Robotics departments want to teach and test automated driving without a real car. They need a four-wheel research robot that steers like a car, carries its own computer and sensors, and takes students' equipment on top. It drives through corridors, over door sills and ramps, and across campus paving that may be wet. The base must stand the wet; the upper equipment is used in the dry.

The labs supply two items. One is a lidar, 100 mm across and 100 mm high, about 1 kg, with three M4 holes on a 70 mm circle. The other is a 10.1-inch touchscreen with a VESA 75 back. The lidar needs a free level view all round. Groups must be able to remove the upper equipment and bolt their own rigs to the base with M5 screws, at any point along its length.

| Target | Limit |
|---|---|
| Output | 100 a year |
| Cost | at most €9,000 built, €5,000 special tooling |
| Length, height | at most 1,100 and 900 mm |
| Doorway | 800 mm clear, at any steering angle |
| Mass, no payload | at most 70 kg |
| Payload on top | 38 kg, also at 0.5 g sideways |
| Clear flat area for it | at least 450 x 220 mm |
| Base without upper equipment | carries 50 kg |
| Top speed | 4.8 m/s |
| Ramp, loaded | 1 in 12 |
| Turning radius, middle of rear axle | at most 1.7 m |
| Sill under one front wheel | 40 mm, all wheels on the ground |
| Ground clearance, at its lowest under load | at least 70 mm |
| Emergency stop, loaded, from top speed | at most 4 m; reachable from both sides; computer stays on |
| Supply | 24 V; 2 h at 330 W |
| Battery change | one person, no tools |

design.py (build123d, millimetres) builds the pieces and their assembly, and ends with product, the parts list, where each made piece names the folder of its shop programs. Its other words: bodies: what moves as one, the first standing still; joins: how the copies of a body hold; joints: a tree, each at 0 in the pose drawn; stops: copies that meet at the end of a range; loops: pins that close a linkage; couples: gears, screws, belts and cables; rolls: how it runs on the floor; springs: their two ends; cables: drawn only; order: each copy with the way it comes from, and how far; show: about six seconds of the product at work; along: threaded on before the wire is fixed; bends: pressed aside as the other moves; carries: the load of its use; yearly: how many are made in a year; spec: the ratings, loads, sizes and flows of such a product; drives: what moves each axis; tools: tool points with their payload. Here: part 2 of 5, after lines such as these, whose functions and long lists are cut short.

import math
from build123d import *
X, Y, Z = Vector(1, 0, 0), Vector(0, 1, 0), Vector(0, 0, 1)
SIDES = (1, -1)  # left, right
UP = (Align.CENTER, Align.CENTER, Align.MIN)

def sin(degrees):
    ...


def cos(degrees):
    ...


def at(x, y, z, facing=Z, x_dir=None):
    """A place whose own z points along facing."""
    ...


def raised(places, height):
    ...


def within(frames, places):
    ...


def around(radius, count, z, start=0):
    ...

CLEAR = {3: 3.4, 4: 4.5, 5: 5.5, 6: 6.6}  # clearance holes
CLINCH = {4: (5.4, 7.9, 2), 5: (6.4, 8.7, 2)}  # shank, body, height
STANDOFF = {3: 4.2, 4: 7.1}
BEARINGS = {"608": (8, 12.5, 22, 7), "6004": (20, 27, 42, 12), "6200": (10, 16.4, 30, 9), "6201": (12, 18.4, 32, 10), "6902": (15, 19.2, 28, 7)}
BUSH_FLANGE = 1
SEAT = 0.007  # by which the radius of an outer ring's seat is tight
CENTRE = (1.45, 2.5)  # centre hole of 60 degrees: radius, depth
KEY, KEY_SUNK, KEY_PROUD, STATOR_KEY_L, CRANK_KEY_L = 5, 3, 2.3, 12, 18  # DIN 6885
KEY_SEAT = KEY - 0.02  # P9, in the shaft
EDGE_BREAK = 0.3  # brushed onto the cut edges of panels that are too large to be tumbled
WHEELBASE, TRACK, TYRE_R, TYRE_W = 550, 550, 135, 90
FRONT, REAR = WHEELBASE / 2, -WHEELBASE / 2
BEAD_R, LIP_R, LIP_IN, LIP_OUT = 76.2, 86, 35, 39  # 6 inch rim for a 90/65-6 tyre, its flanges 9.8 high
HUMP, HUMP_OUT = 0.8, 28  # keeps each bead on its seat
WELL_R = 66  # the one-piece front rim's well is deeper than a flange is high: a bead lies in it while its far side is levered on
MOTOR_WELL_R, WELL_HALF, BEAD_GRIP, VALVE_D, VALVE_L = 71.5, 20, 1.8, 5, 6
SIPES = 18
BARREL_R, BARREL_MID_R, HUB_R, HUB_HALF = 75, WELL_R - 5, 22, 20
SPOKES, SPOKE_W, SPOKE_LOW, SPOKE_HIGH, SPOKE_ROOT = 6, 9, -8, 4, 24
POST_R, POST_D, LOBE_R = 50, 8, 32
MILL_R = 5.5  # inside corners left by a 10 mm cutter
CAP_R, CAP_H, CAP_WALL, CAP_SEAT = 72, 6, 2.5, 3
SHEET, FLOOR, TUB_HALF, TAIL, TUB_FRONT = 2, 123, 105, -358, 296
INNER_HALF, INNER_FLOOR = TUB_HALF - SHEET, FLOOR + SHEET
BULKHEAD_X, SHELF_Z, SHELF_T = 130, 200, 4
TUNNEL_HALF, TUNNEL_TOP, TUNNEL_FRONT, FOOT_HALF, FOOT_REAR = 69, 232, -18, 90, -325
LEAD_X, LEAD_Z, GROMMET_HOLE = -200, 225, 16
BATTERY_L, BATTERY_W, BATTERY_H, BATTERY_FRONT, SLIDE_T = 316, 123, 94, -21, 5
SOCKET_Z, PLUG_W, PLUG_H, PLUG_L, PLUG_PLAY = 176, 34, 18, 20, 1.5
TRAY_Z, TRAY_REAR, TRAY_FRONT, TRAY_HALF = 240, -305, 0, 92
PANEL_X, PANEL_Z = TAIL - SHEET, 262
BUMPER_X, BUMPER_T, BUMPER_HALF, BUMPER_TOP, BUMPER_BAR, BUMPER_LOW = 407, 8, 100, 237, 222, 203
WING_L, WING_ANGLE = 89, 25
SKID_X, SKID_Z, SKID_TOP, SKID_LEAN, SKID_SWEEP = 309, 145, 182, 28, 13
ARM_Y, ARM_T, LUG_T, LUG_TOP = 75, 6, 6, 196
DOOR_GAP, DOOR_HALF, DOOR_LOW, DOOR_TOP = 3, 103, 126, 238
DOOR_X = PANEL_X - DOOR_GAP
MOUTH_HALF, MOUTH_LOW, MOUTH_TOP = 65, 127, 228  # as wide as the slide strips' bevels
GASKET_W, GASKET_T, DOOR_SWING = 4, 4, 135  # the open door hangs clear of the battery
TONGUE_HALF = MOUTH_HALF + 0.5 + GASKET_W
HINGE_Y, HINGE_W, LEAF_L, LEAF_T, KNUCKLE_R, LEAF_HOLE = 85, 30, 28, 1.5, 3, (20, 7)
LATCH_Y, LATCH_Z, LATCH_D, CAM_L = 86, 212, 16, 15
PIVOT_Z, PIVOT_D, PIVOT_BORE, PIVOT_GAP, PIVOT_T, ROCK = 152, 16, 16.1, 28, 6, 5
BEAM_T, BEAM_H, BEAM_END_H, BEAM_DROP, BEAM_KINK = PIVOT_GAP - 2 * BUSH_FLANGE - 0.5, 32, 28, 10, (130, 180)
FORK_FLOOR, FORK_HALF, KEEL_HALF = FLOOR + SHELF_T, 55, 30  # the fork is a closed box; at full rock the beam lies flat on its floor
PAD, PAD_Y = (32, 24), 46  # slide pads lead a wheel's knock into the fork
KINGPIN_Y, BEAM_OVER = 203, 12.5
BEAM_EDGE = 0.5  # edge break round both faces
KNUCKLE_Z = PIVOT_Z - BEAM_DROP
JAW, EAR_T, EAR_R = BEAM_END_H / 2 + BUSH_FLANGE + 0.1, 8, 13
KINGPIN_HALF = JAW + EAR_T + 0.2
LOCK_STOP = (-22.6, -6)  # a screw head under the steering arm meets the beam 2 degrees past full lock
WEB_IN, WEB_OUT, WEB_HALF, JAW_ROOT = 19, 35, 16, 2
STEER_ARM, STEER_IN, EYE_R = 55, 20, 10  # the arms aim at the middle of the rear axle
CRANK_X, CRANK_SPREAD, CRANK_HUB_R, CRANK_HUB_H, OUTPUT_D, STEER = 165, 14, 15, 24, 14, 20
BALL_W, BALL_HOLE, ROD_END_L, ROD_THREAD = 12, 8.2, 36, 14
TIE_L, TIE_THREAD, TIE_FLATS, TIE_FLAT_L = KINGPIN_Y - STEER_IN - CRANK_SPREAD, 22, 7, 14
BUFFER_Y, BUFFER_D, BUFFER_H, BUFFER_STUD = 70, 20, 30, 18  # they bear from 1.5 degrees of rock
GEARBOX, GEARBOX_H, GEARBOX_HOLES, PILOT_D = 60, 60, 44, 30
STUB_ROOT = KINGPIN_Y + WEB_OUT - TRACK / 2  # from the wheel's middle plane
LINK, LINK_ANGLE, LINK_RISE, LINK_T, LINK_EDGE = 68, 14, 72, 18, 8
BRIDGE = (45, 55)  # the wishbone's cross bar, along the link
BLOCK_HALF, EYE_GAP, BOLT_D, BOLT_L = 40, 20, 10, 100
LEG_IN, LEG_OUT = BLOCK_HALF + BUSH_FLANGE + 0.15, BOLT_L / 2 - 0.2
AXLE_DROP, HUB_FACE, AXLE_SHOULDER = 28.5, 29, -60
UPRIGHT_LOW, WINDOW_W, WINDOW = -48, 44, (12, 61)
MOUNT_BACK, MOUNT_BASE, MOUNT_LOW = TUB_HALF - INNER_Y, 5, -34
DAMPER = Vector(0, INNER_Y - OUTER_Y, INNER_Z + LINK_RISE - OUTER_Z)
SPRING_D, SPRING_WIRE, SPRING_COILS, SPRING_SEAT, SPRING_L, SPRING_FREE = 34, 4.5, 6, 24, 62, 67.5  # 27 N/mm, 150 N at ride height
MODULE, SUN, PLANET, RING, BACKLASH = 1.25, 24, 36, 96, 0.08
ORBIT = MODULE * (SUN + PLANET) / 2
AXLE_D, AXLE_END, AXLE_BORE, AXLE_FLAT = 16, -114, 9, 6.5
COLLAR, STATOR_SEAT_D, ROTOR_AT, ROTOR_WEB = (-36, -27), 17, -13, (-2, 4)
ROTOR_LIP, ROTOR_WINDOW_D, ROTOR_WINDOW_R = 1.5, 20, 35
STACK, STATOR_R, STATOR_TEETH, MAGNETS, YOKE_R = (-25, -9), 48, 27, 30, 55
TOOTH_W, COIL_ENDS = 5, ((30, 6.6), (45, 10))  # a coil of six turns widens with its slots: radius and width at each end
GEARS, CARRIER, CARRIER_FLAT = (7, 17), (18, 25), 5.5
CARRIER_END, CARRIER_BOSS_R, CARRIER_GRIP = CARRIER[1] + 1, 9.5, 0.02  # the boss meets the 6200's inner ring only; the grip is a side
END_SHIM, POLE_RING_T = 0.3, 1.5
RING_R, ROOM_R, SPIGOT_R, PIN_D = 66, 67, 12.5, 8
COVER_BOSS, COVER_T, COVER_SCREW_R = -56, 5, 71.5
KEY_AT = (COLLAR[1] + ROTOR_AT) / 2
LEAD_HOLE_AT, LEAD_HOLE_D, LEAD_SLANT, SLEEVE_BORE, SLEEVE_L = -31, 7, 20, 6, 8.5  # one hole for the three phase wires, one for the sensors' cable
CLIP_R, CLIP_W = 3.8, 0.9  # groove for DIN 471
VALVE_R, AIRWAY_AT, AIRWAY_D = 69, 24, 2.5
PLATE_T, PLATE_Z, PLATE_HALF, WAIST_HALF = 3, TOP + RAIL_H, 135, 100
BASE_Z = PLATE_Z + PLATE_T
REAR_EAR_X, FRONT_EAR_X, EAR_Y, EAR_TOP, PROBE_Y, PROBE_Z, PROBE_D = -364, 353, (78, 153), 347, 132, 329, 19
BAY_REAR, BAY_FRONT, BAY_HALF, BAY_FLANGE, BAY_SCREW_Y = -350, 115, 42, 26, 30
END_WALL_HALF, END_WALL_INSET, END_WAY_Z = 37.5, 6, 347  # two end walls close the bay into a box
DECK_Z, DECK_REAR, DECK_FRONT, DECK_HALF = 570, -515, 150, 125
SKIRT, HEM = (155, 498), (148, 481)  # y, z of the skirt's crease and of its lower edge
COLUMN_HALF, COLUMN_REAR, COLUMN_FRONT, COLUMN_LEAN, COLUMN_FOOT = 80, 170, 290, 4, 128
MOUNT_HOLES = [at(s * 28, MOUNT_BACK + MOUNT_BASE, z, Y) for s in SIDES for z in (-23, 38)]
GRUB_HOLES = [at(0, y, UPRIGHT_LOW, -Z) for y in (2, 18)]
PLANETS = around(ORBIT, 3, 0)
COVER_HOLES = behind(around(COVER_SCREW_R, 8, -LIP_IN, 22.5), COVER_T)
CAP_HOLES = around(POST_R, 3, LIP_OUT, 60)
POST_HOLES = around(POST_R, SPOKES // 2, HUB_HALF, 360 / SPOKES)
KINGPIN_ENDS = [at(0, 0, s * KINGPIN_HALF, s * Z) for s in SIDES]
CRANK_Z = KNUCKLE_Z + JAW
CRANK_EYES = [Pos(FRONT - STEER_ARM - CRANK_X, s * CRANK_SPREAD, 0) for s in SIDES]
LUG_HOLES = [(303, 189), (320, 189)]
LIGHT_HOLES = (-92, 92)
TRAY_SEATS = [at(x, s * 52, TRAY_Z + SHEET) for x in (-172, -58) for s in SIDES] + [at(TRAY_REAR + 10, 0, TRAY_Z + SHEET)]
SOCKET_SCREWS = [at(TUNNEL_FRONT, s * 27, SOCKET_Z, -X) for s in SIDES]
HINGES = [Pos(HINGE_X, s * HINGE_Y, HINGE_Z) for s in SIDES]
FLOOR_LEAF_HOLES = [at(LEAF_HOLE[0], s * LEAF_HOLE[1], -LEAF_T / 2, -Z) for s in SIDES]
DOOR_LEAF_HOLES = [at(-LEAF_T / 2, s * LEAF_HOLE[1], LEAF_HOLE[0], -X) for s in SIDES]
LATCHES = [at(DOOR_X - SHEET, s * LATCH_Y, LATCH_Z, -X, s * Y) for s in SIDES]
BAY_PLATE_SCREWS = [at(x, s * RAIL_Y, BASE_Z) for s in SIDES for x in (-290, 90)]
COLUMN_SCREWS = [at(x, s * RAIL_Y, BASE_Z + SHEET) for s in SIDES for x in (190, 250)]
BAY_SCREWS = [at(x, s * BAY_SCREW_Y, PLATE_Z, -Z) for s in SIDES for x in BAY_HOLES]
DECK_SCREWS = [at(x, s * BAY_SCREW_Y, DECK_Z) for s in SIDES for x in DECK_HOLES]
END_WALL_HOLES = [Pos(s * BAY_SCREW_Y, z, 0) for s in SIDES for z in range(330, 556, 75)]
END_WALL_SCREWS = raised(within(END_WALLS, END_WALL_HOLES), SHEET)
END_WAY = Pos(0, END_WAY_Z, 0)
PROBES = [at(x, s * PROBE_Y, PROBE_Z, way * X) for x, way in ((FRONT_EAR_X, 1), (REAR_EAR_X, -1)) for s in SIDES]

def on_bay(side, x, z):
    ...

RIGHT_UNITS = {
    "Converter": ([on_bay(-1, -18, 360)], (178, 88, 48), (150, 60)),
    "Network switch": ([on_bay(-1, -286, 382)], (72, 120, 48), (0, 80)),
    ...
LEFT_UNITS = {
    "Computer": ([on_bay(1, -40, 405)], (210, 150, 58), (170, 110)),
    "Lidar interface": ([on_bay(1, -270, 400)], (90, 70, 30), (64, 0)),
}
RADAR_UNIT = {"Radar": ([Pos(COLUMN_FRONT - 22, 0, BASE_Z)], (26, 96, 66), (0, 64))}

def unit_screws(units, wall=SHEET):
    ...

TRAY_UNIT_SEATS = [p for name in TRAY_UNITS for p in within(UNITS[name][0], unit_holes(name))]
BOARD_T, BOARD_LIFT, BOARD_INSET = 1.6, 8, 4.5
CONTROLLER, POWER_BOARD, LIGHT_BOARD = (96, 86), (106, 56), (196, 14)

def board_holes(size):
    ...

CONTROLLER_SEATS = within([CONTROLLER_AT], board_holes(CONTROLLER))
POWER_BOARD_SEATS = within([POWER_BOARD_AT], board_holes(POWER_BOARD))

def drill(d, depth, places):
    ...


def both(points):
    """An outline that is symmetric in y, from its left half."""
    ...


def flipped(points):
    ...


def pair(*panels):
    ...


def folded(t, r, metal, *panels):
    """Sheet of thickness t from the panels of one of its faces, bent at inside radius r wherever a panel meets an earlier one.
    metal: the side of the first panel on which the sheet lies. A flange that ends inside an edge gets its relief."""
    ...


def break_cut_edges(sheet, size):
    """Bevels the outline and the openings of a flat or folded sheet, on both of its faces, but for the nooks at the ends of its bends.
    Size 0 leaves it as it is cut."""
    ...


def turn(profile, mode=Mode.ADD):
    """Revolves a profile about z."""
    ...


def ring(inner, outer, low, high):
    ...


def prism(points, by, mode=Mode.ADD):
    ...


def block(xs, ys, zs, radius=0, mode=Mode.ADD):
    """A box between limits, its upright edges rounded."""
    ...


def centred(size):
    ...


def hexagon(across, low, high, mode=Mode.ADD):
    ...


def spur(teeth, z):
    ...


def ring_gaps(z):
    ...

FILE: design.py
def make_bumper_wing():
    back = -BUMPER_T / 2
    with BuildPart() as wing:
        prism([(0, BUMPER_TOP, back), (WING_L, 226, back, 4), (WING_L, 211, back, 4), (40, BUMPER_LOW, back, 10), (0, BUMPER_LOW, back)], Z * BUMPER_T)
        prism([(14, 229, back, 2), (92, 218.5, back, 1.5), (36, 209, back, 3)], Z * BUMPER_T, Mode.SUBTRACT)
    return wing.part


SKID_CREASE = [Vector(SKID_X + (z - SKID_Z) * sin(SKID_LEAN) / cos(SKID_LEAN), y, z) for y, z in ((59, SKID_Z), (75, SKID_TOP))]
SKID_INWARD = Vector(-cos(SKID_LEAN), 0, sin(SKID_LEAN))
FACET_INWARD = (SKID_CREASE[1] - SKID_CREASE[0]).cross(Vector(-sin(SKID_SWEEP), cos(SKID_SWEEP), 0)).normalized()


def on_facet(y, z, inside=0):
    """A point of the skid plate's left facet, so far behind its outer face."""
    return (inside + FACET_INWARD.dot(SKID_CREASE[0] - Vector(0, y, z))) / FACET_INWARD.X, y, z


def make_skid_plate():
    crease = [tuple(p) for p in SKID_CREASE]
    facet = [*crease, *[(*on_facet(y, z), 3) for y, z in ((139, SKID_TOP), (131, 167), (103, 136), (74, 136))]]
    with BuildPart() as skid:
        add(folded(SHEET, SHEET, SKID_INWARD, both(crease), *pair(facet)))
        slots = pair([(*on_facet(y, z), 1) for y, z in ((74, 145), (104, 145), (100, 140), (80, 140))])
        for slot, inward in zip(slots, pair([tuple(FACET_INWARD * SHEET)])):
            prism(slot, inward[0], Mode.SUBTRACT)
    return skid.part


def make_bumper_arm():
    back, root, under = BUMPER_X - BUMPER_T, FRONT + PIVOT_GAP / 2 + PIVOT_T + 1, SKID_TOP + 1.5
    seam = [(on_facet(ARM_Y + ARM_T, z, SHEET)[0], 0, z) for z in (160, under)]  # where the skid plate is welded on
    with BuildPart() as arm:
        prism([(root, 0, LUG_TOP, 2), (root, 0, 160, 2), *seam, (352, 0, under, 10), (back, 0, BUMPER_LOW + 6), (back, 0, BUMPER_TOP - 3), (384, 0, BUMPER_TOP - 3, 5), (348, 0, LUG_TOP, 6)], Y * ARM_T)
        drill(CLEAR[6], ARM_T, [at(x, 0, z, Y) for x, z in LUG_HOLES])
    return arm.part


# ================================================================ battery, door and board tray
def make_door():
    with BuildPart() as door:
        prism(both([(DOOR_X, *p) for p in ((TONGUE_HALF, FLOOR, 1), (TONGUE_HALF, DOOR_LOW), (DOOR_HALF, DOOR_LOW, 5), (DOOR_HALF, DOOR_TOP, 5))]), -X * SHEET)
        drill(LATCH_D + 0.3, SHEET, LATCHES)
        drill(CLINCH[4][0], LEAF_T + SHEET, within(HINGES, DOOR_LEAF_HOLES))
    return door.part


def make_door_gasket():
    """A narrow frame of soft sponge round the mouth and the latches, squeezed by a quarter; its cross bar presses on the battery's handle."""
    thick, shoulder, top, waist = X * GASKET_T, LATCH_Z - 29, MOUTH_TOP + 1, TONGUE_HALF - GASKET_W
    with BuildPart() as gasket:
        prism(both([(DOOR_X, y, z, 2) for y, z in ((TONGUE_HALF, FLOOR), (TONGUE_HALF, shoulder), (DOOR_HALF, shoulder), (DOOR_HALF, top + GASKET_W))]), thick)
        prism(both([(DOOR_X, waist, z, 2) for z in (FLOOR + GASKET_W, SOCKET_Z - 3)]), thick, Mode.SUBTRACT)
        upper = ((waist, SOCKET_Z + 3), (waist, shoulder + GASKET_W), (DOOR_HALF - GASKET_W, shoulder + GASKET_W), (DOOR_HALF - GASKET_W, top))
        prism(both([(DOOR_X, y, z, 2) for y, z in upper]), thick, Mode.SUBTRACT)
    return gasket.part


def make_hinge_floor_leaf():
    with BuildPart() as leaf:
        block((0, LEAF_L), centred(HINGE_W), centred(LEAF_T))
        Cylinder(KNUCKLE_R, HINGE_W, rotation=(90, 0, 0))
        Cylinder(KNUCKLE_R + 0.3, HINGE_W / 3 + 0.4, rotation=(90, 0, 0), mode=Mode.SUBTRACT)
        Cylinder(1.5, HINGE_W, rotation=(90, 0, 0))  # pin
        drill(CLEAR[4], LEAF_T, FLOOR_LEAF_HOLES)
    return leaf.part


def make_hinge_door_leaf():
    with BuildPart() as leaf:
        block(centred(LEAF_T), centred(HINGE_W), (KNUCKLE_R + 0.5, LEAF_L))
        block(centred(LEAF_T), centred(HINGE_W / 3), (0, LEAF_L))
        with Locations(Rot(0, DOOR_SWING - 90, 0) * Pos(-LEAF_T / 2, 0, 0)):  # heel, which ends the swing
            Box(KNUCKLE_R - LEAF_T / 2, HINGE_W / 3, 7, align=(Align.MAX, Align.CENTER, Align.MAX))
        Cylinder(KNUCKLE_R, HINGE_W / 3, rotation=(90, 0, 0))
        Cylinder(1.55, HINGE_W, rotation=(90, 0, 0), mode=Mode.SUBTRACT)
        drill(CLEAR[4], LEAF_T, DOOR_LEAF_HOLES)
    return leaf.part


CAM_DEPTH = TAIL - DOOR_X + SHEET


def make_latch_body():
    with BuildPart() as body:
        turn([(4.05, 0.3 - CAM_DEPTH), (LATCH_D / 2, 0.3 - CAM_DEPTH), (LATCH_D / 2, 0), (11, 0), (11, 3, 1), (4.05, 3)])
    return body.part


def make_latch_knob():
    with BuildPart() as knob:
        turn([(0, -CAM_DEPTH - 2), (3, -CAM_DEPTH - 2), (3, -CAM_DEPTH), (4, -CAM_DEPTH), (4, 3), (8, 3), (8, 7, 1), (0, 7)])
        block(centred(32), centred(4), (6, 18), 1.5)
    return knob.part


def make_latch_cam():
    with BuildPart() as cam:
        prism(both([(-6, y, z - CAM_DEPTH) for y, z in ((2, 0), (8, -2), (8, -4), (2, -2))]), X * (CAM_L + 6))  # its edges are ramps that draw the door in
        block((-6, CAM_L), centred(16), (-CAM_DEPTH - 4, -CAM_DEPTH), 7, Mode.INTERSECT)
        turn(ring(0, 5.5, -CAM_DEPTH - 2, -CAM_DEPTH))
        Cylinder(3, 30, mode=Mode.SUBTRACT)
    return cam.part


def make_battery():
    rear, low = BATTERY_FRONT - BATTERY_L, INNER_FLOOR + SLIDE_T
    with BuildPart() as battery:
        prism(both([(rear, BATTERY_W / 2, z, 4) for z in (low, low + BATTERY_H)]), X * BATTERY_L)
        chamfer(battery.edges().group_by(Axis.X)[-1], 3)
        prism(both([(BATTERY_FRONT, PLUG_W / 2, SOCKET_Z + s * PLUG_H / 2, 3) for s in SIDES]), X * PLUG_L)
        block((PANEL_X, rear + 10), centred(110), (SOCKET_Z - 8, SOCKET_Z + 8), 8)  # handle
        block((PANEL_X + 5, rear), centred(100), (SOCKET_Z - 8, SOCKET_Z + 8), 4, Mode.SUBTRACT)
    return battery.part


def make_battery_socket():
    face = TUNNEL_FRONT + SHEET
    with BuildPart() as socket:
        prism(both([(face, 34, SOCKET_Z + s * 15, 4) for s in SIDES]), X * 26)
        prism(both([(BATTERY_FRONT, PLUG_W / 2 + PLUG_PLAY, SOCKET_Z + s * (PLUG_H / 2 + PLUG_PLAY), 3) for s in SIDES]), X * PLUG_L, Mode.SUBTRACT)
        drill(4, 10, SOCKET_SCREWS)
    return socket.part


def make_slide_strip():
    with BuildPart() as strip:
        side = [(TAIL + 2, 0), (TUNNEL_FRONT, 0), (TUNNEL_FRONT, SLIDE_T), (TAIL + 16, SLIDE_T), (TAIL + 2, SLIDE_T - 3.5)]  # it butts on the bulkhead; its bevel starts behind the mouth's edge
        prism([(x, -10, z) for x, z in side], Y * 20)
    return strip.part


def make_board_tray():
    with BuildPart() as tray:
        block((TRAY_REAR, TRAY_FRONT), centred(2 * TRAY_HALF), (TRAY_Z, TRAY_Z + SHEET), 5)
        drill(CLEAR[4], SHEET, TRAY_SEATS)
        drill(CLINCH[4][0], SHEET, TRAY_UNIT_SEATS)
        drill(STANDOFF[3], BOARD_LIFT + SHEET, CONTROLLER_SEATS)
    return tray.part


def make_board(size, holes):
    with BuildPart() as board:
        block(centred(size[0]), centred(size[1]), (0, BOARD_T), 2)
        drill(3.2, BOARD_T, holes)
    return board.part


def make_controller_board():
    return make_board(CONTROLLER, board_holes(CONTROLLER))


def make_light_board():
    return make_board(LIGHT_BOARD, [Pos(x, 0, 0) for x in LIGHT_HOLES])


def make_power_board():
    return make_board(POWER_BOARD, board_holes(POWER_BOARD))


# ================================================================ front axle and steering
def make_beam():
    tip, end, room = KINGPIN_Y + BEAM_OVER, -BEAM_DROP, PIVOT_Z - FORK_FLOOR
    keel = [((room - BEAM_H / 2 * cos(ROCK)) / sin(ROCK), -BEAM_H / 2), (KEEL_HALF, (KEEL_HALF * sin(ROCK) - room) / cos(ROCK))]
    with BuildPart() as beam:
        half = [(BEAM_KINK[0], BEAM_H / 2, 30), (BEAM_KINK[1], end + BEAM_END_H / 2, 30), (tip, end + BEAM_END_H / 2, 1.5), (tip, end - BEAM_END_H / 2, 1.5),
                (BEAM_KINK[1] - 10, end - BEAM_END_H / 2, 30), (BEAM_KINK[0] - 10, -BEAM_H / 2, 30), *keel]
        prism(both([(-BEAM_T / 2, *p) for p in half]), X * BEAM_T)
        chamfer(beam.faces().filter_by(Axis.X).edges(), BEAM_EDGE)
        drill(PIVOT_D + 2, BEAM_T, [at(0, 0, 0, X)])
        drill(BOLT_D, BEAM_END_H, [Pos(0, s * KINGPIN_Y, end) for s in SIDES])
    return beam.part


def make_slide_pad():
    with BuildPart() as pad:
        block(centred(PAD[0]), centred(PAD[1]), (0, BUSH_FLANGE), 2)
    return pad.part


KINGPIN_R, KINGPIN_TAP = BOLT_D / 2 - 0.015, 11
KINGPIN_PROFILE = [(0, -KINGPIN_HALF), (KINGPIN_R, -KINGPIN_HALF, 0.5), (KINGPIN_R, KINGPIN_HALF, 0.5), (0, KINGPIN_HALF)]


def make_kingpin():
    with BuildPart() as pin:
        turn(KINGPIN_PROFILE)
        drill(6, KINGPIN_TAP, KINGPIN_ENDS)  # M6
    return pin.part


def knuckle_ear(z):
    return [(-WEB_HALF, WEB_OUT, z, 2), (-WEB_HALF, -EAR_R, z, 12), (WEB_HALF, -EAR_R, z, 12), (WEB_HALF, WEB_OUT, z, 2)]


def make_left_knuckle():
    top = JAW + EAR_T
    with BuildPart() as knuckle:
        prism(knuckle_ear(-top), Z * (top + JAW))
        arm = [(-WEB_HALF, 14, JAW, 10), (-STEER_ARM - EYE_R, EYE_R - STEER_IN - 1, JAW, 8), (-STEER_ARM - EYE_R, -EYE_R - STEER_IN - 2, JAW, 9), (-STEER_ARM + 5, -EYE_R - STEER_IN - 2, JAW, 8), (-WEB_HALF - 8, -EAR_R, JAW, 10)]
        ear = knuckle_ear(JAW)
        prism([ear[0], *arm, *ear[2:]], Z * EAR_T)
        prism([(-WEB_HALF, y, z, *r) for y, z, *r in ((-EAR_R, -JAW), (WEB_IN, -JAW, JAW_ROOT), (WEB_IN, JAW, JAW_ROOT), (-EAR_R, JAW))], X * 2 * WEB_HALF, Mode.SUBTRACT)
        drill(12, top, [Pos(0, 0, 0)])  # seats of the bushes
        drill(BALL_HOLE, top, [Pos(-STEER_ARM, -STEER_IN, top)])
        drill(6, EAR_T, [Pos(*LOCK_STOP, top)])  # M6
        drill(12, WEB_OUT - WEB_IN + 2, [at(0, WEB_OUT, TYRE_R - KNUCKLE_Z, Y)])  # M12
    return knuckle.part


def make_right_knuckle():
    left = make_left_knuckle()
    with BuildPart() as knuckle:
        add(left)
        mirror(about=Plane.XZ, mode=Mode.REPLACE)
    return knuckle.part


STUB_HEX, STUB_THREAD, STUB_END = 22, WEB_OUT - WEB_IN - 0.5, HUB_HALF + 19
STUB_PROFILE = [(0, STUB_ROOT - STUB_THREAD), (6, STUB_ROOT - STUB_THREAD, 1.2), (6, STUB_ROOT - 3), (4.7, STUB_ROOT - 3), (4.7, STUB_ROOT), (13, STUB_ROOT), (13, STUB_ROOT + 9), (9, STUB_ROOT + 9),
                (9, -HUB_HALF, 0.4), (6, -HUB_HALF), (6, STUB_END, 1.2), (CENTRE[0], STUB_END), (0, STUB_END - CENTRE[1])]


def make_stub_axle():
    with BuildPart() as stub:
        turn(STUB_PROFILE)
        hexagon(STUB_HEX, -60, 60, Mode.INTERSECT)
    return stub.part


def rim_outside(low, well):
    """The tyre's side of a rim, from its inboard end."""
    half = [(well, WELL_HALF), (BEAD_R + HUMP, WELL_HALF, HUMP), (BEAD_R + HUMP, HUMP_OUT, HUMP / 2), (BEAD_R, HUMP_OUT)]
    return [*low, *flipped(half)[::-1], *half, (BEAD_R, LIP_IN), (LIP_R, LIP_IN, 0.5), (LIP_R, LIP_OUT, 1.5)]


RIM_END = [(BARREL_R, LIP_OUT), (BARREL_R - 4, LIP_IN), (BARREL_R - 4, WELL_HALF + 9), (BARREL_MID_R, WELL_HALF + 3), (BARREL_MID_R, HUB_HALF), (16 - SEAT, HUB_HALF, 0.5), (16 - SEAT, HUB_HALF - 10), (13, HUB_HALF - 10)]
RIM_PROFILE = [*rim_outside([(LIP_R, -LIP_OUT, 1.5), (LIP_R, -LIP_IN, 0.5), (BEAD_R, -LIP_IN)], WELL_R), *RIM_END, *flipped(RIM_END)[::-1]]
FRONT_VALVE = at(BARREL_MID_R * cos(30), BARREL_MID_R * sin(30), 0, (-cos(30), -sin(30), 0))


def make_front_rim():
    with BuildPart() as rim:
        turn(RIM_PROFILE)
        turn(ring(HUB_R, BARREL_MID_R, -HUB_HALF, SPOKE_LOW), Mode.SUBTRACT)
        with BuildSketch(Plane.XY.offset(SPOKE_HIGH)) as dish:
            Circle(HUB_R)
            with PolarLocations(LOBE_R / 2, SPOKES // 2):
                SlotOverall(LOBE_R, POST_D)
            fillet([v for v in dish.vertices() if abs(math.hypot(v.X, v.Y) - HUB_R) < 0.01], MILL_R)
            with PolarLocations(POST_R, SPOKES // 2, 360 / SPOKES):
                Circle(POST_D / 2)
            standing = dish.sketch_local
            Circle(BARREL_MID_R)
            add(standing, mode=Mode.SUBTRACT)
        extrude(amount=HUB_HALF - SPOKE_HIGH, mode=Mode.SUBTRACT)
        with BuildSketch() as windows:
            Circle(BARREL_MID_R)
            Circle(SPOKE_ROOT, mode=Mode.SUBTRACT)
            with PolarLocations(BARREL_MID_R / 2, SPOKES):
                Rectangle(BARREL_MID_R + 2, SPOKE_W, mode=Mode.SUBTRACT)
            fillet(windows.vertices(), MILL_R)
        extrude(amount=HUB_HALF, both=True, mode=Mode.SUBTRACT)
        drill(4, 8, POST_HOLES)  # M4, for a wheel cover
        drill(VALVE_D, WELL_R - BARREL_MID_R + 1, [FRONT_VALVE])  # M5
    return rim.part


WHEEL_SPACER = [(6.1, 10 - HUB_HALF), (9, 10 - HUB_HALF, 0.3), (9, HUB_HALF - 10, 0.3), (6.1, HUB_HALF - 10)]


def make_wheel_spacer():
    with BuildPart() as spacer:
        turn(WHEEL_SPACER)
    return spacer.part


def make_crank():
    reach = FRONT - STEER_ARM - CRANK_X
    with BuildPart() as crank:
        prism(both([(-CRANK_HUB_R - 1, CRANK_HUB_R + 1, 0, 14), (25, CRANK_HUB_R + 1, 0, 10), (reach - 8, CRANK_SPREAD + EYE_R, 0, 8), (reach + EYE_R, CRANK_SPREAD + EYE_R, 0, 9)]), Z * EAR_T)
        Cylinder(CRANK_HUB_R, CRANK_HUB_H, align=UP)
        drill(OUTPUT_D, CRANK_HUB_H, [Pos(0, 0, 0)])
        block((0, OUTPUT_D / 2 + KEY_PROUD), centred(KEY), (0, CRANK_HUB_H), mode=Mode.SUBTRACT)
        drill(BALL_HOLE, EAR_T, CRANK_EYES)
    return crank.part


TIE_HALF = TIE_L / 2 - ROD_END_L + ROD_THREAD
TIE_PROFILE = [(0, -TIE_HALF), (4, -TIE_HALF, 0.8), (4, TIE_HALF, 0.8), (0, TIE_HALF)]


def make_tie_rod():
    with BuildPart() as rod:
        turn(TIE_PROFILE)  # M8, left-hand at the top, so that turning it sets the toe
        for s in SIDES:
            block((s * TIE_FLATS / 2, s * 5), centred(10), centred(TIE_FLAT_L), mode=Mode.SUBTRACT)
    return rod.part


def make_rod_end():
    with BuildPart() as body:
        Cylinder(11, 9, rotation=(90, 0, 0))
        fillet(body.edges().filter_by(GeomType.CIRCLE), 1.3)
        turn([(4, -ROD_END_L), (6.25, -ROD_END_L), (6.25, -12), (4, -9.5), (0, -9.5), (0, 16 - ROD_END_L), (4, 16 - ROD_END_L)])
        hexagon(14, -ROD_END_L, 5 - ROD_END_L)
        drill(8, 16, [Pos(0, 0, -ROD_END_L)])
        Sphere(7.97, mode=Mode.SUBTRACT)
    return body.part


def make_rod_end_ball():
    with BuildPart() as ball:
        Sphere(7.94)
        Box(16, BALL_W, 16, mode=Mode.INTERSECT)
        Cylinder(4, BALL_W, rotation=(90, 0, 0), mode=Mode.SUBTRACT)
    return ball.part


GEARBOX_HOLE_PLACES = [Pos(a * GEARBOX_HOLES / 2, b * GEARBOX_HOLES / 2, 0) for a in SIDES for b in SIDES]
OUTPUT_SHOULDER = CRANK_Z + CRANK_HUB_H - SHELF_Z - SHELF_T


def make_steering_motor():
    with BuildPart() as case:
        block(centred(GEARBOX), centred(GEARBOX), (0, GEARBOX_H), 5)
        turn(ring(0, PILOT_D / 2, -3, 0))
        turn([(0, GEARBOX_H), (18, GEARBOX_H), (18, GEARBOX_H + 14, 2), (0, GEARBOX_H + 14)])  # absolute encoder
        with Locations(at(-GEARBOX / 2, 0, GEARBOX_H / 2, -X)):
            Cylinder(28.5, 80, align=UP)
            Cylinder(22, 96, align=UP)
        drill(20.1, 25, [Pos(0, 0, 0)])
        drill(5, 10, GEARBOX_HOLE_PLACES)
    return case.part


def make_steering_output():
    end = OUTPUT_SHOULDER - CRANK_HUB_H + 1
    with BuildPart() as shaft:
        turn([(3, end), (OUTPUT_D / 2, end, 0.5), (OUTPUT_D / 2, OUTPUT_SHOULDER), (10, OUTPUT_SHOULDER), (10, 25), (0, 25), (0, end + 16), (3, end + 16)])
        with BuildSketch(Plane.YZ.offset(OUTPUT_D / 2 - KEY_SUNK)):
            with Locations((0, OUTPUT_SHOULDER - CRANK_HUB_H / 2)):
                SlotOverall(CRANK_KEY_L, KEY_SEAT, rotation=90)
        extrude(amount=KEY, mode=Mode.SUBTRACT)
    return shaft.part


def make_buffer():
    with BuildPart() as buffer:
        turn([(0, -BUFFER_STUD), (3, -BUFFER_STUD, 0.6), (3, 0), (BUFFER_D / 2, 0), (BUFFER_D / 2, BUFFER_H), (0, BUFFER_H)])
    return buffer.part


# ================================================================ rear suspension
def make_wishbone():
    half, outer = LINK_T / 2, LEG_OUT
    with BuildPart() as link:
        prism([(-outer, y, z, LINK_EDGE) for y, z in ((-half, -half), (LINK + half, -half), (LINK + half, half), (-half, half))], X * 2 * outer)
        block(centred(2 * LEG_IN), (-20, BRIDGE[0]), (-half, half), 4.5, Mode.SUBTRACT)
        block(centred(2 * LEG_IN), (BRIDGE[1], LINK + 20), (-half, half), 4.5, Mode.SUBTRACT)
        for s in SIDES:  # lead-ins of both forks
            for tip, way in ((-half, 1), (LINK + half, -1)):
                prism([(s * LEG_IN, tip + way, -half), (s * LEG_IN, tip, -half), (s * (LEG_IN + 1), tip, -half)], Z * LINK_T, Mode.SUBTRACT)
        drill(BOLT_D + 2, outer, [at(0, y, 0, X) for y in (0, LINK)])  # seats of the bushes
    return link.part


def make_upright():
    half, axle = LINK_T / 2, at(0, 0, -AXLE_DROP, Y)
    with BuildPart() as upright:
        prism([(x, -half, z, *r) for x, z, *r in ((BLOCK_HALF, LINK_RISE + half), (BLOCK_HALF, -14, 6), (20, UPRIGHT_LOW, 6), (-20, UPRIGHT_LOW, 6), (-BLOCK_HALF, -14, 6), (-BLOCK_HALF, LINK_RISE + half))], Y * LINK_T)
        fillet(upright.edges().filter_by(Axis.X).group_by(Axis.Z)[-1], LINK_EDGE)
        prism([(x, half, z, 6) for x, z in ((16, UPRIGHT_LOW), (16, -15), (-16, -15), (-16, UPRIGHT_LOW))], Y * (HUB_FACE - half))
        window = [(EYE_GAP / 2, -14, MILL_R), (EYE_GAP / 2, WINDOW[0], 2), (WINDOW_W / 2, WINDOW[0], MILL_R), (WINDOW_W / 2, WINDOW[1], 18)]
        prism([(s * x, -half, z, r) for s in SIDES for x, z, r in window[::s]], Y * LINK_T, Mode.SUBTRACT)
        drill(AXLE_D, HUB_FACE, [axle])
        drill(BOLT_D, BLOCK_HALF, [at(0, 0, z, X) for z in (0, LINK_RISE)])
        drill(8, -UPRIGHT_LOW - AXLE_DROP, GRUB_HOLES)  # M8
    return upright.part


def make_suspension_mount():
    half, base = LINK_T / 2, MOUNT_BACK + MOUNT_BASE
    with BuildPart() as mount:
        prism([(x, MOUNT_BACK, z, *r) for x, z, *r in ((BLOCK_HALF, MOUNT_LOW, 6), (BLOCK_HALF, LINK_RISE + half), (-BLOCK_HALF, LINK_RISE + half), (-BLOCK_HALF, MOUNT_LOW, 6))], Y * MOUNT_BASE)
        for z in (0, LINK_RISE):
            prism([(-BLOCK_HALF, base, z - half), (-BLOCK_HALF, half, z - half, LINK_EDGE), (-BLOCK_HALF, half, z + half, LINK_EDGE), (-BLOCK_HALF, base, z + half)], X * 2 * BLOCK_HALF)
        block(centred(EYE_GAP), (base, half), (LINK_RISE - half, LINK_RISE + half), mode=Mode.SUBTRACT)
        drill(BOLT_D, BLOCK_HALF, [at(0, 0, z, X) for z in (0, LINK_RISE)])
        drill(CLEAR[6], MOUNT_BASE, MOUNT_HOLES)
    return mount.part


def damper_eye(z):
    """Slim enough to pass through the spring and its collar."""
    with Locations(at(0, 0, z, X)):
        Cylinder(9, 12)
        Cylinder(6.5, EYE_GAP - 0.4)
        Cylinder(BOLT_D / 2, EYE_GAP, mode=Mode.SUBTRACT)


DAMPER_MOUTH, DAMPER_STROKE, DAMPER_D, COLLAR_T = 50, (-3.7, 16.7), 24, 5

def make_damper_body():
    seat, eye = SPRING_SEAT + SPRING_L, DAMPER.length
    with BuildPart() as body:
        turn([(4.05, DAMPER_MOUTH), (DAMPER_D / 2, DAMPER_MOUTH, 1), (DAMPER_D / 2, seat + 8, 1), (5.5, seat + 8), (5.5, eye), (0, eye), (0, seat), (4.05, seat)])
        damper_eye(eye)
    return body.part


def make_damper_rod():
    buffer = DAMPER_MOUTH - DAMPER_STROKE[1]
    with BuildPart() as rod:
        turn([(0, 0), (5.5, 0), (5.5, SPRING_SEAT - 3), (18, SPRING_SEAT - 3, 1), (18, SPRING_SEAT), (11.5, SPRING_SEAT), (11.5, SPRING_SEAT + 3, 1), (8, SPRING_SEAT + 3), (8, buffer), (4, buffer), (4, 66), (0, 66)])
        damper_eye(0)
    return rod.part


def make_spring_collar():
    """Screws on over the body's eye after the spring, and sets the ride height."""
    with BuildPart() as collar:
        turn([(DAMPER_D / 2, 0), (18, 0), (18, COLLAR_T, 1), (DAMPER_D / 2, COLLAR_T)])
        drill(3, COLLAR_T, around(18, 6, COLLAR_T))  # for a hook spanner
    return collar.part


def make_spring():
    with BuildPart() as spring:
        turn(ring(SPRING_D / 2 - SPRING_WIRE, SPRING_D / 2, 0, SPRING_L))
    return spring.part


# ================================================================ hub motor
AXLE_NUT_AT = AXLE_SHOULDER - HUB_FACE - LINK_T / 2
STATOR_SEAT_R = STATOR_SEAT_D / 2 + 0.02  # press fit
AXLE_TIP = CARRIER_END + BEARINGS["6200"][3]
AXLE_PROFILE = [(AXLE_BORE / 2, AXLE_END, 0.8), (AXLE_D / 2, AXLE_END, 1.1), (AXLE_D / 2, AXLE_NUT_AT), (6.9, AXLE_NUT_AT), (6.9, AXLE_NUT_AT + 3), (AXLE_D / 2 - 0.015, AXLE_NUT_AT + 3), (AXLE_D / 2 - 0.015, AXLE_SHOULDER),
                (10, AXLE_SHOULDER, 0.6), (10, COLLAR[0]), (13, COLLAR[0], 0.3), (13, COLLAR[1], 0.3), (STATOR_SEAT_R, COLLAR[1]), (STATOR_SEAT_R, ROTOR_AT, 0.3), (7.5, ROTOR_AT),
                (7.5, CARRIER_END, 0.4), (5, CARRIER_END), (5, AXLE_TIP, 0.5), (CENTRE[0], AXLE_TIP), (0, AXLE_TIP - CENTRE[1]), (0, COLLAR[1] + 1.6), (AXLE_BORE / 2, COLLAR[1])]
AXLE_FLAT_SPAN = (AXLE_NUT_AT + 5, AXLE_SHOULDER - 5)
LEAD_HOLES = [at(0, s * 13, LEAD_HOLE_AT, (0, s * cos(LEAD_SLANT), sin(LEAD_SLANT)), X) for s in SIDES]


def make_motor_axle():
    with BuildPart() as axle:
        turn(AXLE_PROFILE)
        block((AXLE_FLAT, 20), centred(20), AXLE_FLAT_SPAN, mode=Mode.SUBTRACT)  # for the upright's set screws
        for s in SIDES:  # for the carrier
            block((s * CARRIER_FLAT, s * 20), centred(20), (CARRIER[0] - 0.5, CARRIER_END), mode=Mode.SUBTRACT)
        with BuildSketch(Plane.YZ.offset(STATOR_SEAT_D / 2 - KEY_SUNK)):
            with Locations((0, KEY_AT)):
                SlotOverall(STATOR_KEY_L, KEY_SEAT, rotation=90)
        extrude(amount=KEY, mode=Mode.SUBTRACT)
        drill(LEAD_HOLE_D, 12, LEAD_HOLES)
    return axle.part


def make_lead_sleeve():
    with BuildPart() as sleeve:
        turn(ring(SLEEVE_BORE / 2, LEAD_HOLE_D / 2, -SLEEVE_L, 0))
    return sleeve.part


def make_stator_core():
    with BuildPart() as core:
        turn([(STATOR_SEAT_D / 2, COLLAR[1]), (27, COLLAR[1]), (27, STACK[1]), (22, STACK[1]), (22, ROTOR_AT - 1), (STATOR_SEAT_D / 2, ROTOR_AT - 1)])
        with BuildSketch(Plane.XY.offset(STACK[0])):
            Circle(STATOR_R)
            Circle(STATOR_R - 2.5, mode=Mode.SUBTRACT)
            with PolarLocations(STATOR_R - 1, STATOR_TEETH, 180 / STATOR_TEETH):
                Rectangle(5, 2, mode=Mode.SUBTRACT)
            with PolarLocations(36, STATOR_TEETH):
                Rectangle(20, TOOTH_W)
        extrude(amount=STACK[1] - STACK[0])
        block((0, STATOR_SEAT_D / 2 + KEY_PROUD), centred(KEY), (COLLAR[1], ROTOR_AT), mode=Mode.SUBTRACT)
    return core.part


def make_stator_winding():
    with BuildPart() as winding:
        with BuildSketch(Plane.XY.offset(STACK[0] - 4)) as coils:
            with PolarLocations(0, STATOR_TEETH):
                Polygon(*both([(r, -width / 2) for r, width in COIL_ENDS]), align=None)
            fillet(coils.vertices(), 0.5)
        extrude(amount=STACK[1] - STACK[0] + 8)
        turn(ring(28, 32, STACK[0] - 5, STACK[0] - 2))  # the coils' links
        with BuildSketch(Plane.XY.offset(STACK[0])):
            with PolarLocations(36, STATOR_TEETH):
                Rectangle(20, TOOTH_W)
        extrude(amount=STACK[1] - STACK[0], mode=Mode.SUBTRACT)
    return winding.part


def make_hall_board():
    face = STACK[0] - 4
    with BuildPart() as board:
        with BuildSketch(Plane.XY.offset(face)):
            SlotArc(Edge.make_circle(45, start_angle=240, end_angle=300), 22)
        extrude(amount=-BOARD_T)
        block(centred(5), (1 - YOKE_R, 5 - YOKE_R), (face, face + 0.8))  # the encoder's head, 0.7 from the pole ring
    return board.part


def make_pole_ring():
    with BuildPart() as poles:
        turn(ring(YOKE_R - 5.5, YOKE_R, STACK[0] - 1 - POLE_RING_T, STACK[0] - 1))
    return poles.part


def make_magnet_ring():
    with BuildPart() as rotor:
        turn(ring(YOKE_R - 3, YOKE_R, STACK[0] - 1, ROTOR_WEB[1]))
        with BuildSketch(Plane.XY.offset(STACK[0])):
            Circle(YOKE_R - 3)
            Circle(STATOR_R + 0.7, mode=Mode.SUBTRACT)
            with PolarLocations(STATOR_R + 2, MAGNETS):
                Rectangle(6, 1, mode=Mode.SUBTRACT)
        extrude(amount=STACK[1] - STACK[0])
    return rotor.part


ROTOR_SEAT_R, ROTOR_RIM_R = 14 - SEAT, YOKE_R - 3 + 0.045  # press fits of the bearings and of the magnet ring
ROTOR_FACE = ROTOR_WEB[1] + ROTOR_LIP
ROTOR_WINDOWS = around(ROTOR_WINDOW_R, 8, ROTOR_FACE)
ROTOR_PROFILE = [(ROTOR_SEAT_R, ROTOR_AT, 0.5), (19, ROTOR_AT, 0.5), (19, ROTOR_WEB[0]), (ROTOR_RIM_R, ROTOR_WEB[0], 0.5), (ROTOR_RIM_R, ROTOR_WEB[1]),
                 (YOKE_R, ROTOR_WEB[1], 0.3), (YOKE_R, ROTOR_FACE, 0.3), (19, ROTOR_FACE), (19, GEARS[0], 0.5),  # the magnet ring is pressed home against the lip
                 (SPIGOT_R, GEARS[0], 0.4), (SPIGOT_R, ROTOR_AT + 14), (ROTOR_SEAT_R, ROTOR_AT + 14)]


def make_rotor_hub():
    with BuildPart() as hub:
        turn(ROTOR_PROFILE)
        drill(ROTOR_WINDOW_D, ROTOR_FACE - ROTOR_WEB[0], ROTOR_WINDOWS)
    return hub.part


SUN_PROFILE = [(10, ROTOR_AT + 14.5), (SPIGOT_R + 0.03, ROTOR_AT + 14.5, 0.4), (SPIGOT_R + 0.03, GEARS[0]), (MODULE * (SUN / 2 + 1), GEARS[0]), (MODULE * (SUN / 2 + 1), GEARS[1]), (10, GEARS[1], 0.3)]


def make_sun_gear():
    with BuildPart() as sun:
        extrude(spur(SUN, GEARS[0]), GEARS[1] - GEARS[0], Z)
        turn(ring(0, SPIGOT_R + 1, 0, GEARS[0]))
        turn(SUN_PROFILE, Mode.INTERSECT)
    return sun.part


PLANET_SPAN = (GEARS[0] + 0.5, GEARS[1] - 0.5)
PLANET_SEAT = PLANET_SPAN[1] - 1
PLANET_PROFILE = [(11 - SEAT, PLANET_SPAN[0], 0.4), (MODULE * (PLANET / 2 + 1), PLANET_SPAN[0]), (MODULE * (PLANET / 2 + 1), PLANET_SPAN[1]), (9.5, PLANET_SPAN[1]), (9.5, PLANET_SEAT), (11 - SEAT, PLANET_SEAT)]


def make_planet_gear():
    with BuildPart() as planet:
        extrude(spur(PLANET, PLANET_SPAN[0]), PLANET_SPAN[1] - PLANET_SPAN[0], Z)
        turn(PLANET_PROFILE, Mode.INTERSECT)
    return planet.part


RING_KNURL = 5  # of the rim's width, the rest being a ground pilot: the knurl holds when the warm shell has grown
RING_PROFILE = [(MODULE * (RING / 2 - 0.85), GEARS[0]), (RING_R + 0.045, GEARS[0], 0.3), (RING_R + 0.045, GEARS[1], 0.6), (MODULE * (RING / 2 - 0.85), GEARS[1])]


def make_ring_gear():
    with BuildPart() as gear:
        turn([(0, GEARS[0]), *RING_PROFILE[1:3], (0, GEARS[1])])
        extrude(ring_gaps(GEARS[0]), GEARS[1] - GEARS[0], Z, mode=Mode.SUBTRACT)
    return gear.part


def make_carrier():
    with BuildPart() as carrier:
        with BuildSketch(Plane.XY.offset(CARRIER[0])) as plate:
            RegularPolygon(ORBIT + 20, 3)
            fillet(plate.vertices(), 10)
        extrude(amount=CARRIER[1] - CARRIER[0])
        turn(ring(0, CARRIER_BOSS_R, CARRIER[1], CARRIER_END))
        with BuildSketch(Plane.XY.offset(CARRIER[0])):  # pressed on the axle's flats, it also clamps the rotor's bearings and spacer
            Circle(7.5 - CARRIER_GRIP)
            with GridLocations(2 * (CARRIER_FLAT - CARRIER_GRIP + 5), 0, 2, 1):
                Rectangle(10, 20, mode=Mode.SUBTRACT)
        extrude(amount=CARRIER_END - CARRIER[0], mode=Mode.SUBTRACT)
        drill(PIN_D, CARRIER[1], PLANETS)
    return carrier.part


CLIP_AT = PLANET_SEAT - BEARINGS["608"][3]
PIN_PROFILE = [(0, CLIP_AT - 2), (PIN_D / 2, CLIP_AT - 2, 0.3), (PIN_D / 2, CLIP_AT - CLIP_W), (CLIP_R, CLIP_AT - CLIP_W), (CLIP_R, CLIP_AT), (PIN_D / 2, CLIP_AT), (PIN_D / 2, PLANET_SEAT), (5.75, PLANET_SEAT), (5.75, CARRIER[0]),
               (PIN_D / 2 + 0.02, CARRIER[0]), (PIN_D / 2 + 0.02, CARRIER[1] - 0.3, 0.4), (0, CARRIER[1] - 0.3)]


def make_planet_pin():
    with BuildPart() as pin:
        turn(PIN_PROFILE)
    return pin.part


ROTOR_SPACER = [(7.55, ROTOR_AT + 14), (9.25, ROTOR_AT + 14, 0.3), (9.25, CARRIER[0], 0.3), (7.55, CARRIER[0])]


def make_rotor_spacer():
    with BuildPart() as spacer:
        turn(ROTOR_SPACER)
    return spacer.part


SHELL_PROFILE = [(ROOM_R, -LIP_IN, 0.6), *rim_outside([(BEAD_R, -LIP_IN, 1)], MOTOR_WELL_R), (0, LIP_OUT), (0, AXLE_TIP + 1.5), (12, AXLE_TIP + 1.5), (12, AXLE_TIP + END_SHIM), (15 - SEAT, AXLE_TIP + END_SHIM), (15 - SEAT, CARRIER[1] + 1.5, 0.5),
                 (RING_R - 3, CARRIER[1] + 1.5), (RING_R - 3, GEARS[1]), (RING_R, GEARS[1]), (RING_R, GEARS[0] - 1, 0.5), (ROOM_R, GEARS[0] - 1)]
REAR_VALVE, AIRWAY = Pos(-VALVE_R, 0, LIP_OUT), at(-BEAD_R - HUMP, 0, AIRWAY_AT, -X)


def make_motor_shell():
    with BuildPart() as shell:
        turn(SHELL_PROFILE)
        drill(4, COVER_T + 9, COVER_HOLES)  # M4
        drill(4, 7, CAP_HOLES)  # M4
        drill(VALVE_D, VALVE_L + 2, [REAR_VALVE])  # M5
        drill(4.2, LIP_OUT - AIRWAY_AT + 2, [REAR_VALVE])
        drill(AIRWAY_D, BEAD_R + HUMP - VALVE_R, [AIRWAY])  # from the valve's hole into the tyre
    return shell.part


COVER_FACE = -LIP_IN - COVER_T
COVER_PROFILE = [(17.5, COVER_BOSS, 0.5), (26, COVER_BOSS, 2), (26, COVER_FACE - 4), (30, COVER_FACE), (LIP_R, COVER_FACE, 1.5), (LIP_R, -LIP_IN, 0.5), (ROOM_R - 0.02, -LIP_IN), (ROOM_R - 0.02, 3 - LIP_IN, 0.5),
                 (ROOM_R - 5, 3 - LIP_IN), (ROOM_R - 5, COLLAR[0]), (21 - SEAT, COLLAR[0], 0.5), (21 - SEAT, COLLAR[0] - 12), (17.5, COLLAR[0] - 12)]


def make_motor_cover():
    with BuildPart() as cover:
        turn(COVER_PROFILE)
        drill(CLEAR[4], COVER_T, COVER_HOLES)
    return cover.part


def make_wheel_cover():
    top = LIP_OUT + CAP_H
    with BuildPart() as cover:
        turn([(0, top - CAP_WALL), (CAP_R - 10, top - CAP_WALL), (CAP_R - 5, LIP_OUT), (CAP_R, LIP_OUT), (CAP_R, LIP_OUT + 1), (CAP_R - 8, top), (0, top)])
        with BuildSketch(Plane.XY.offset(top)) as badge:
            RegularPolygon(58, 3)
            fillet(badge.vertices(), 6)
            RegularPolygon(42, 3, mode=Mode.SUBTRACT)
        extrude(amount=2)
        with Locations(*CAP_HOLES):
            Cylinder(6.5, CAP_H, align=UP)
        drill(CLEAR[4], CAP_H, CAP_HOLES)
        drill(8.5, CAP_H - CAP_SEAT, raised(CAP_HOLES, CAP_H))
        drill(11, CAP_H, [REAR_VALVE])
    return cover.part


CROWN_R, TREAD_HALF = 62, 36


def tyre_band(sunk):
    """The tyre's section inside its outer skin, with the groove along its crown."""
    def on_crown(z):
        return TYRE_R - CROWN_R + math.sqrt((CROWN_R - sunk) ** 2 - z ** 2), z

    with BuildSketch(Plane.XZ) as section:
        with BuildLine():
            for s in SIDES:
                edge = on_crown(s * (TREAD_HALF - 0.6 * sunk))
                ThreePointArc(on_crown(s), on_crown(s * TREAD_HALF / 2), edge)
                ThreePointArc(edge, (106, s * (TYRE_W / 2 - sunk)), (LIP_R + 1, s * (LIP_IN - sunk)))
            Polyline(on_crown(1), (TYRE_R - sunk - 1.5, 0), on_crown(-1))
            Polyline((LIP_R + 1, LIP_IN - sunk), (BEAD_R - BEAD_GRIP, LIP_IN - sunk), (BEAD_R - BEAD_GRIP, sunk - LIP_IN), (LIP_R + 1, sunk - LIP_IN))
        make_face()
    return section.sketch


def make_tyre():
    with BuildPart() as tread:
        with BuildSketch(Plane.YZ.offset(100)):  # swept sipes, and a short cut between each two
            for s in SIDES:
                SlotArc(Edge.make_three_point_arc((-24, s * 6), (-2, s * 15), (14, s * 33)), 2)
                SlotArc(Edge.make_three_point_arc((-18, s * 19), (-11, s * 24), (-6, s * 31)), 1.6)
        extrude(amount=40)
        revolve(tyre_band(2.5), Axis.Z, mode=Mode.SUBTRACT)
    with BuildPart() as tyre:
        revolve(tyre_band(0), Axis.Z)
        revolve(tyre_band(6), Axis.Z, mode=Mode.SUBTRACT)
        with PolarLocations(0, SIPES, 12):
            add(tread.part, mode=Mode.SUBTRACT)
    return tyre.part


def make_valve():
    with BuildPart() as valve:
        turn([(1, -VALVE_L), (VALVE_D / 2, -VALVE_L), (VALVE_D / 2, 0), (4, 0), (4, 7, 1), (0, 7), (0, 3), (1, 3)])
    return valve.part


# ================================================================ superstructure
def probe_ear(x):
    return [(x, EAR_Y[0], PLATE_Z), (x, EAR_Y[1], PLATE_Z), (x, EAR_Y[1], EAR_TOP, 8), (x, EAR_Y[0], EAR_TOP, 8)]


def make_bay_plate(edge_break=EDGE_BREAK):
    edge = [(REAR_EAR_X, EAR_Y[1]), (REAR_EAR_X + 16, EAR_Y[1], 4), (REAR_EAR_X + 30, PLATE_HALF, 4), (-250, PLATE_HALF, 4), (-230, WAIST_HALF, 4), (25, WAIST_HALF, 4), (45, PLATE_HALF, 4), (135, PLATE_HALF, 6)]
    with BuildPart() as plate:
        add(folded(PLATE_T, PLATE_T, Z, both([(p[0], p[1], PLATE_Z, *p[2:]) for p in edge]), *pair(probe_ear(REAR_EAR_X))))
        break_cut_edges(plate.part, edge_break)
        drill(CLEAR[5], PLATE_T, BAY_PLATE_SCREWS)
        drill(CLEAR[4], PLATE_T, BAY_SCREWS)
        drill(PROBE_D, PLATE_T, PROBES[2:])
    return plate.part


def make_front_plate(edge_break=EDGE_BREAK):
    edge = [(COLUMN_REAR - 6, PLATE_HALF, 6), (FRONT_EAR_X - 30, PLATE_HALF, 4), (FRONT_EAR_X - 16, EAR_Y[1], 4), (FRONT_EAR_X, EAR_Y[1])]
    with BuildPart() as plate:
        add(folded(PLATE_T, PLATE_T, Z, both([(p[0], p[1], PLATE_Z, *p[2:]) for p in edge]), *pair(probe_ear(FRONT_EAR_X))))
        break_cut_edges(plate.part, edge_break)
        drill(CLEAR[5], PLATE_T + SHEET, COLUMN_SCREWS)
        drill(CLEAR[4], PLATE_T, unit_screws(RADAR_UNIT, PLATE_T))
        drill(PROBE_D, PLATE_T, PROBES[:2])
    return plate.part


BAY_WAYS = {1: [(-185, 470), (-185, 350)], -1: [(-228, 500), (-190, 395), (88, 470)]}  # grommets: x, z
BAY_GROMMETS = {s: [on_bay(s, x, z) for x, z in BAY_WAYS[s]] for s in SIDES}


def bay_panel(side, edge_break):
    y, lip, top, gap = side * BAY_HALF, side * (BAY_HALF - BAY_FLANGE), DECK_Z - SHEET, 5
    web = [(BAY_REAR, y, BASE_Z), (BAY_FRONT, y, BASE_Z), (BAY_FRONT, y, top), (BAY_REAR, y, top)]
    shelves = [[(BAY_REAR + gap, y, z), (BAY_FRONT - gap, y, z), (BAY_FRONT - gap, lip, z, 2), (BAY_REAR + gap, lip, z, 2)] for z in (BASE_Z, top)]
    posts = [[(x, y, BASE_Z + gap), (x, y, top - gap), (x, lip + side * 6, top - gap, 2), (x, lip + side * 6, BASE_Z + gap, 2)] for x in (BAY_REAR, BAY_FRONT)]
    tray = folded(SHEET, SHEET, -side * Y, web, *shelves, *posts)
    add(tray)
    break_cut_edges(tray, edge_break)
    drill(CLINCH[4][0], PLATE_T + SHEET, BAY_SCREWS + DECK_SCREWS)
    drill(CLEAR[4], SHEET, END_WALL_SCREWS)
    drill(GROMMET_HOLE, SHEET, BAY_GROMMETS[side])


def make_end_wall():
    with BuildPart() as wall:
        block(centred(2 * END_WALL_HALF), (BASE_Z + END_WALL_INSET, DECK_Z - SHEET - END_WALL_INSET), (-SHEET, 0), 3)
        drill(CLINCH[4][0], SHEET, END_WALL_HOLES)
        drill(GROMMET_HOLE, SHEET, [END_WAY])
    return wall.part


def make_right_bay_panel(edge_break=EDGE_BREAK):
    with BuildPart() as panel:
        bay_panel(-1, edge_break)
        drill(CLEAR[4], SHEET, unit_screws(RIGHT_UNITS))
        drill(STANDOFF[3], BOARD_LIFT + SHEET, POWER_BOARD_SEATS)
        drill(5, SHEET, [on_bay(-1, -310, 454)])
        with BuildSketch(Plane(on_bay(-1, 102, 436))):  # for cable ties
            with GridLocations(0, 176, 1, 2):
                SlotOverall(16, 4, rotation=90)
        extrude(amount=-SHEET, mode=Mode.SUBTRACT)
    return panel.part


def make_left_bay_panel(edge_break=EDGE_BREAK):
    with BuildPart() as panel:
        bay_panel(1, edge_break)
        drill(CLEAR[4], SHEET, unit_screws(LEFT_UNITS))
    return panel.part


def on_skirt(x, z, *radius):
    return (x, DECK_HALF + (SKIRT[0] - DECK_HALF) * (DECK_Z - z) / (DECK_Z - SKIRT[1]), z, *radius)
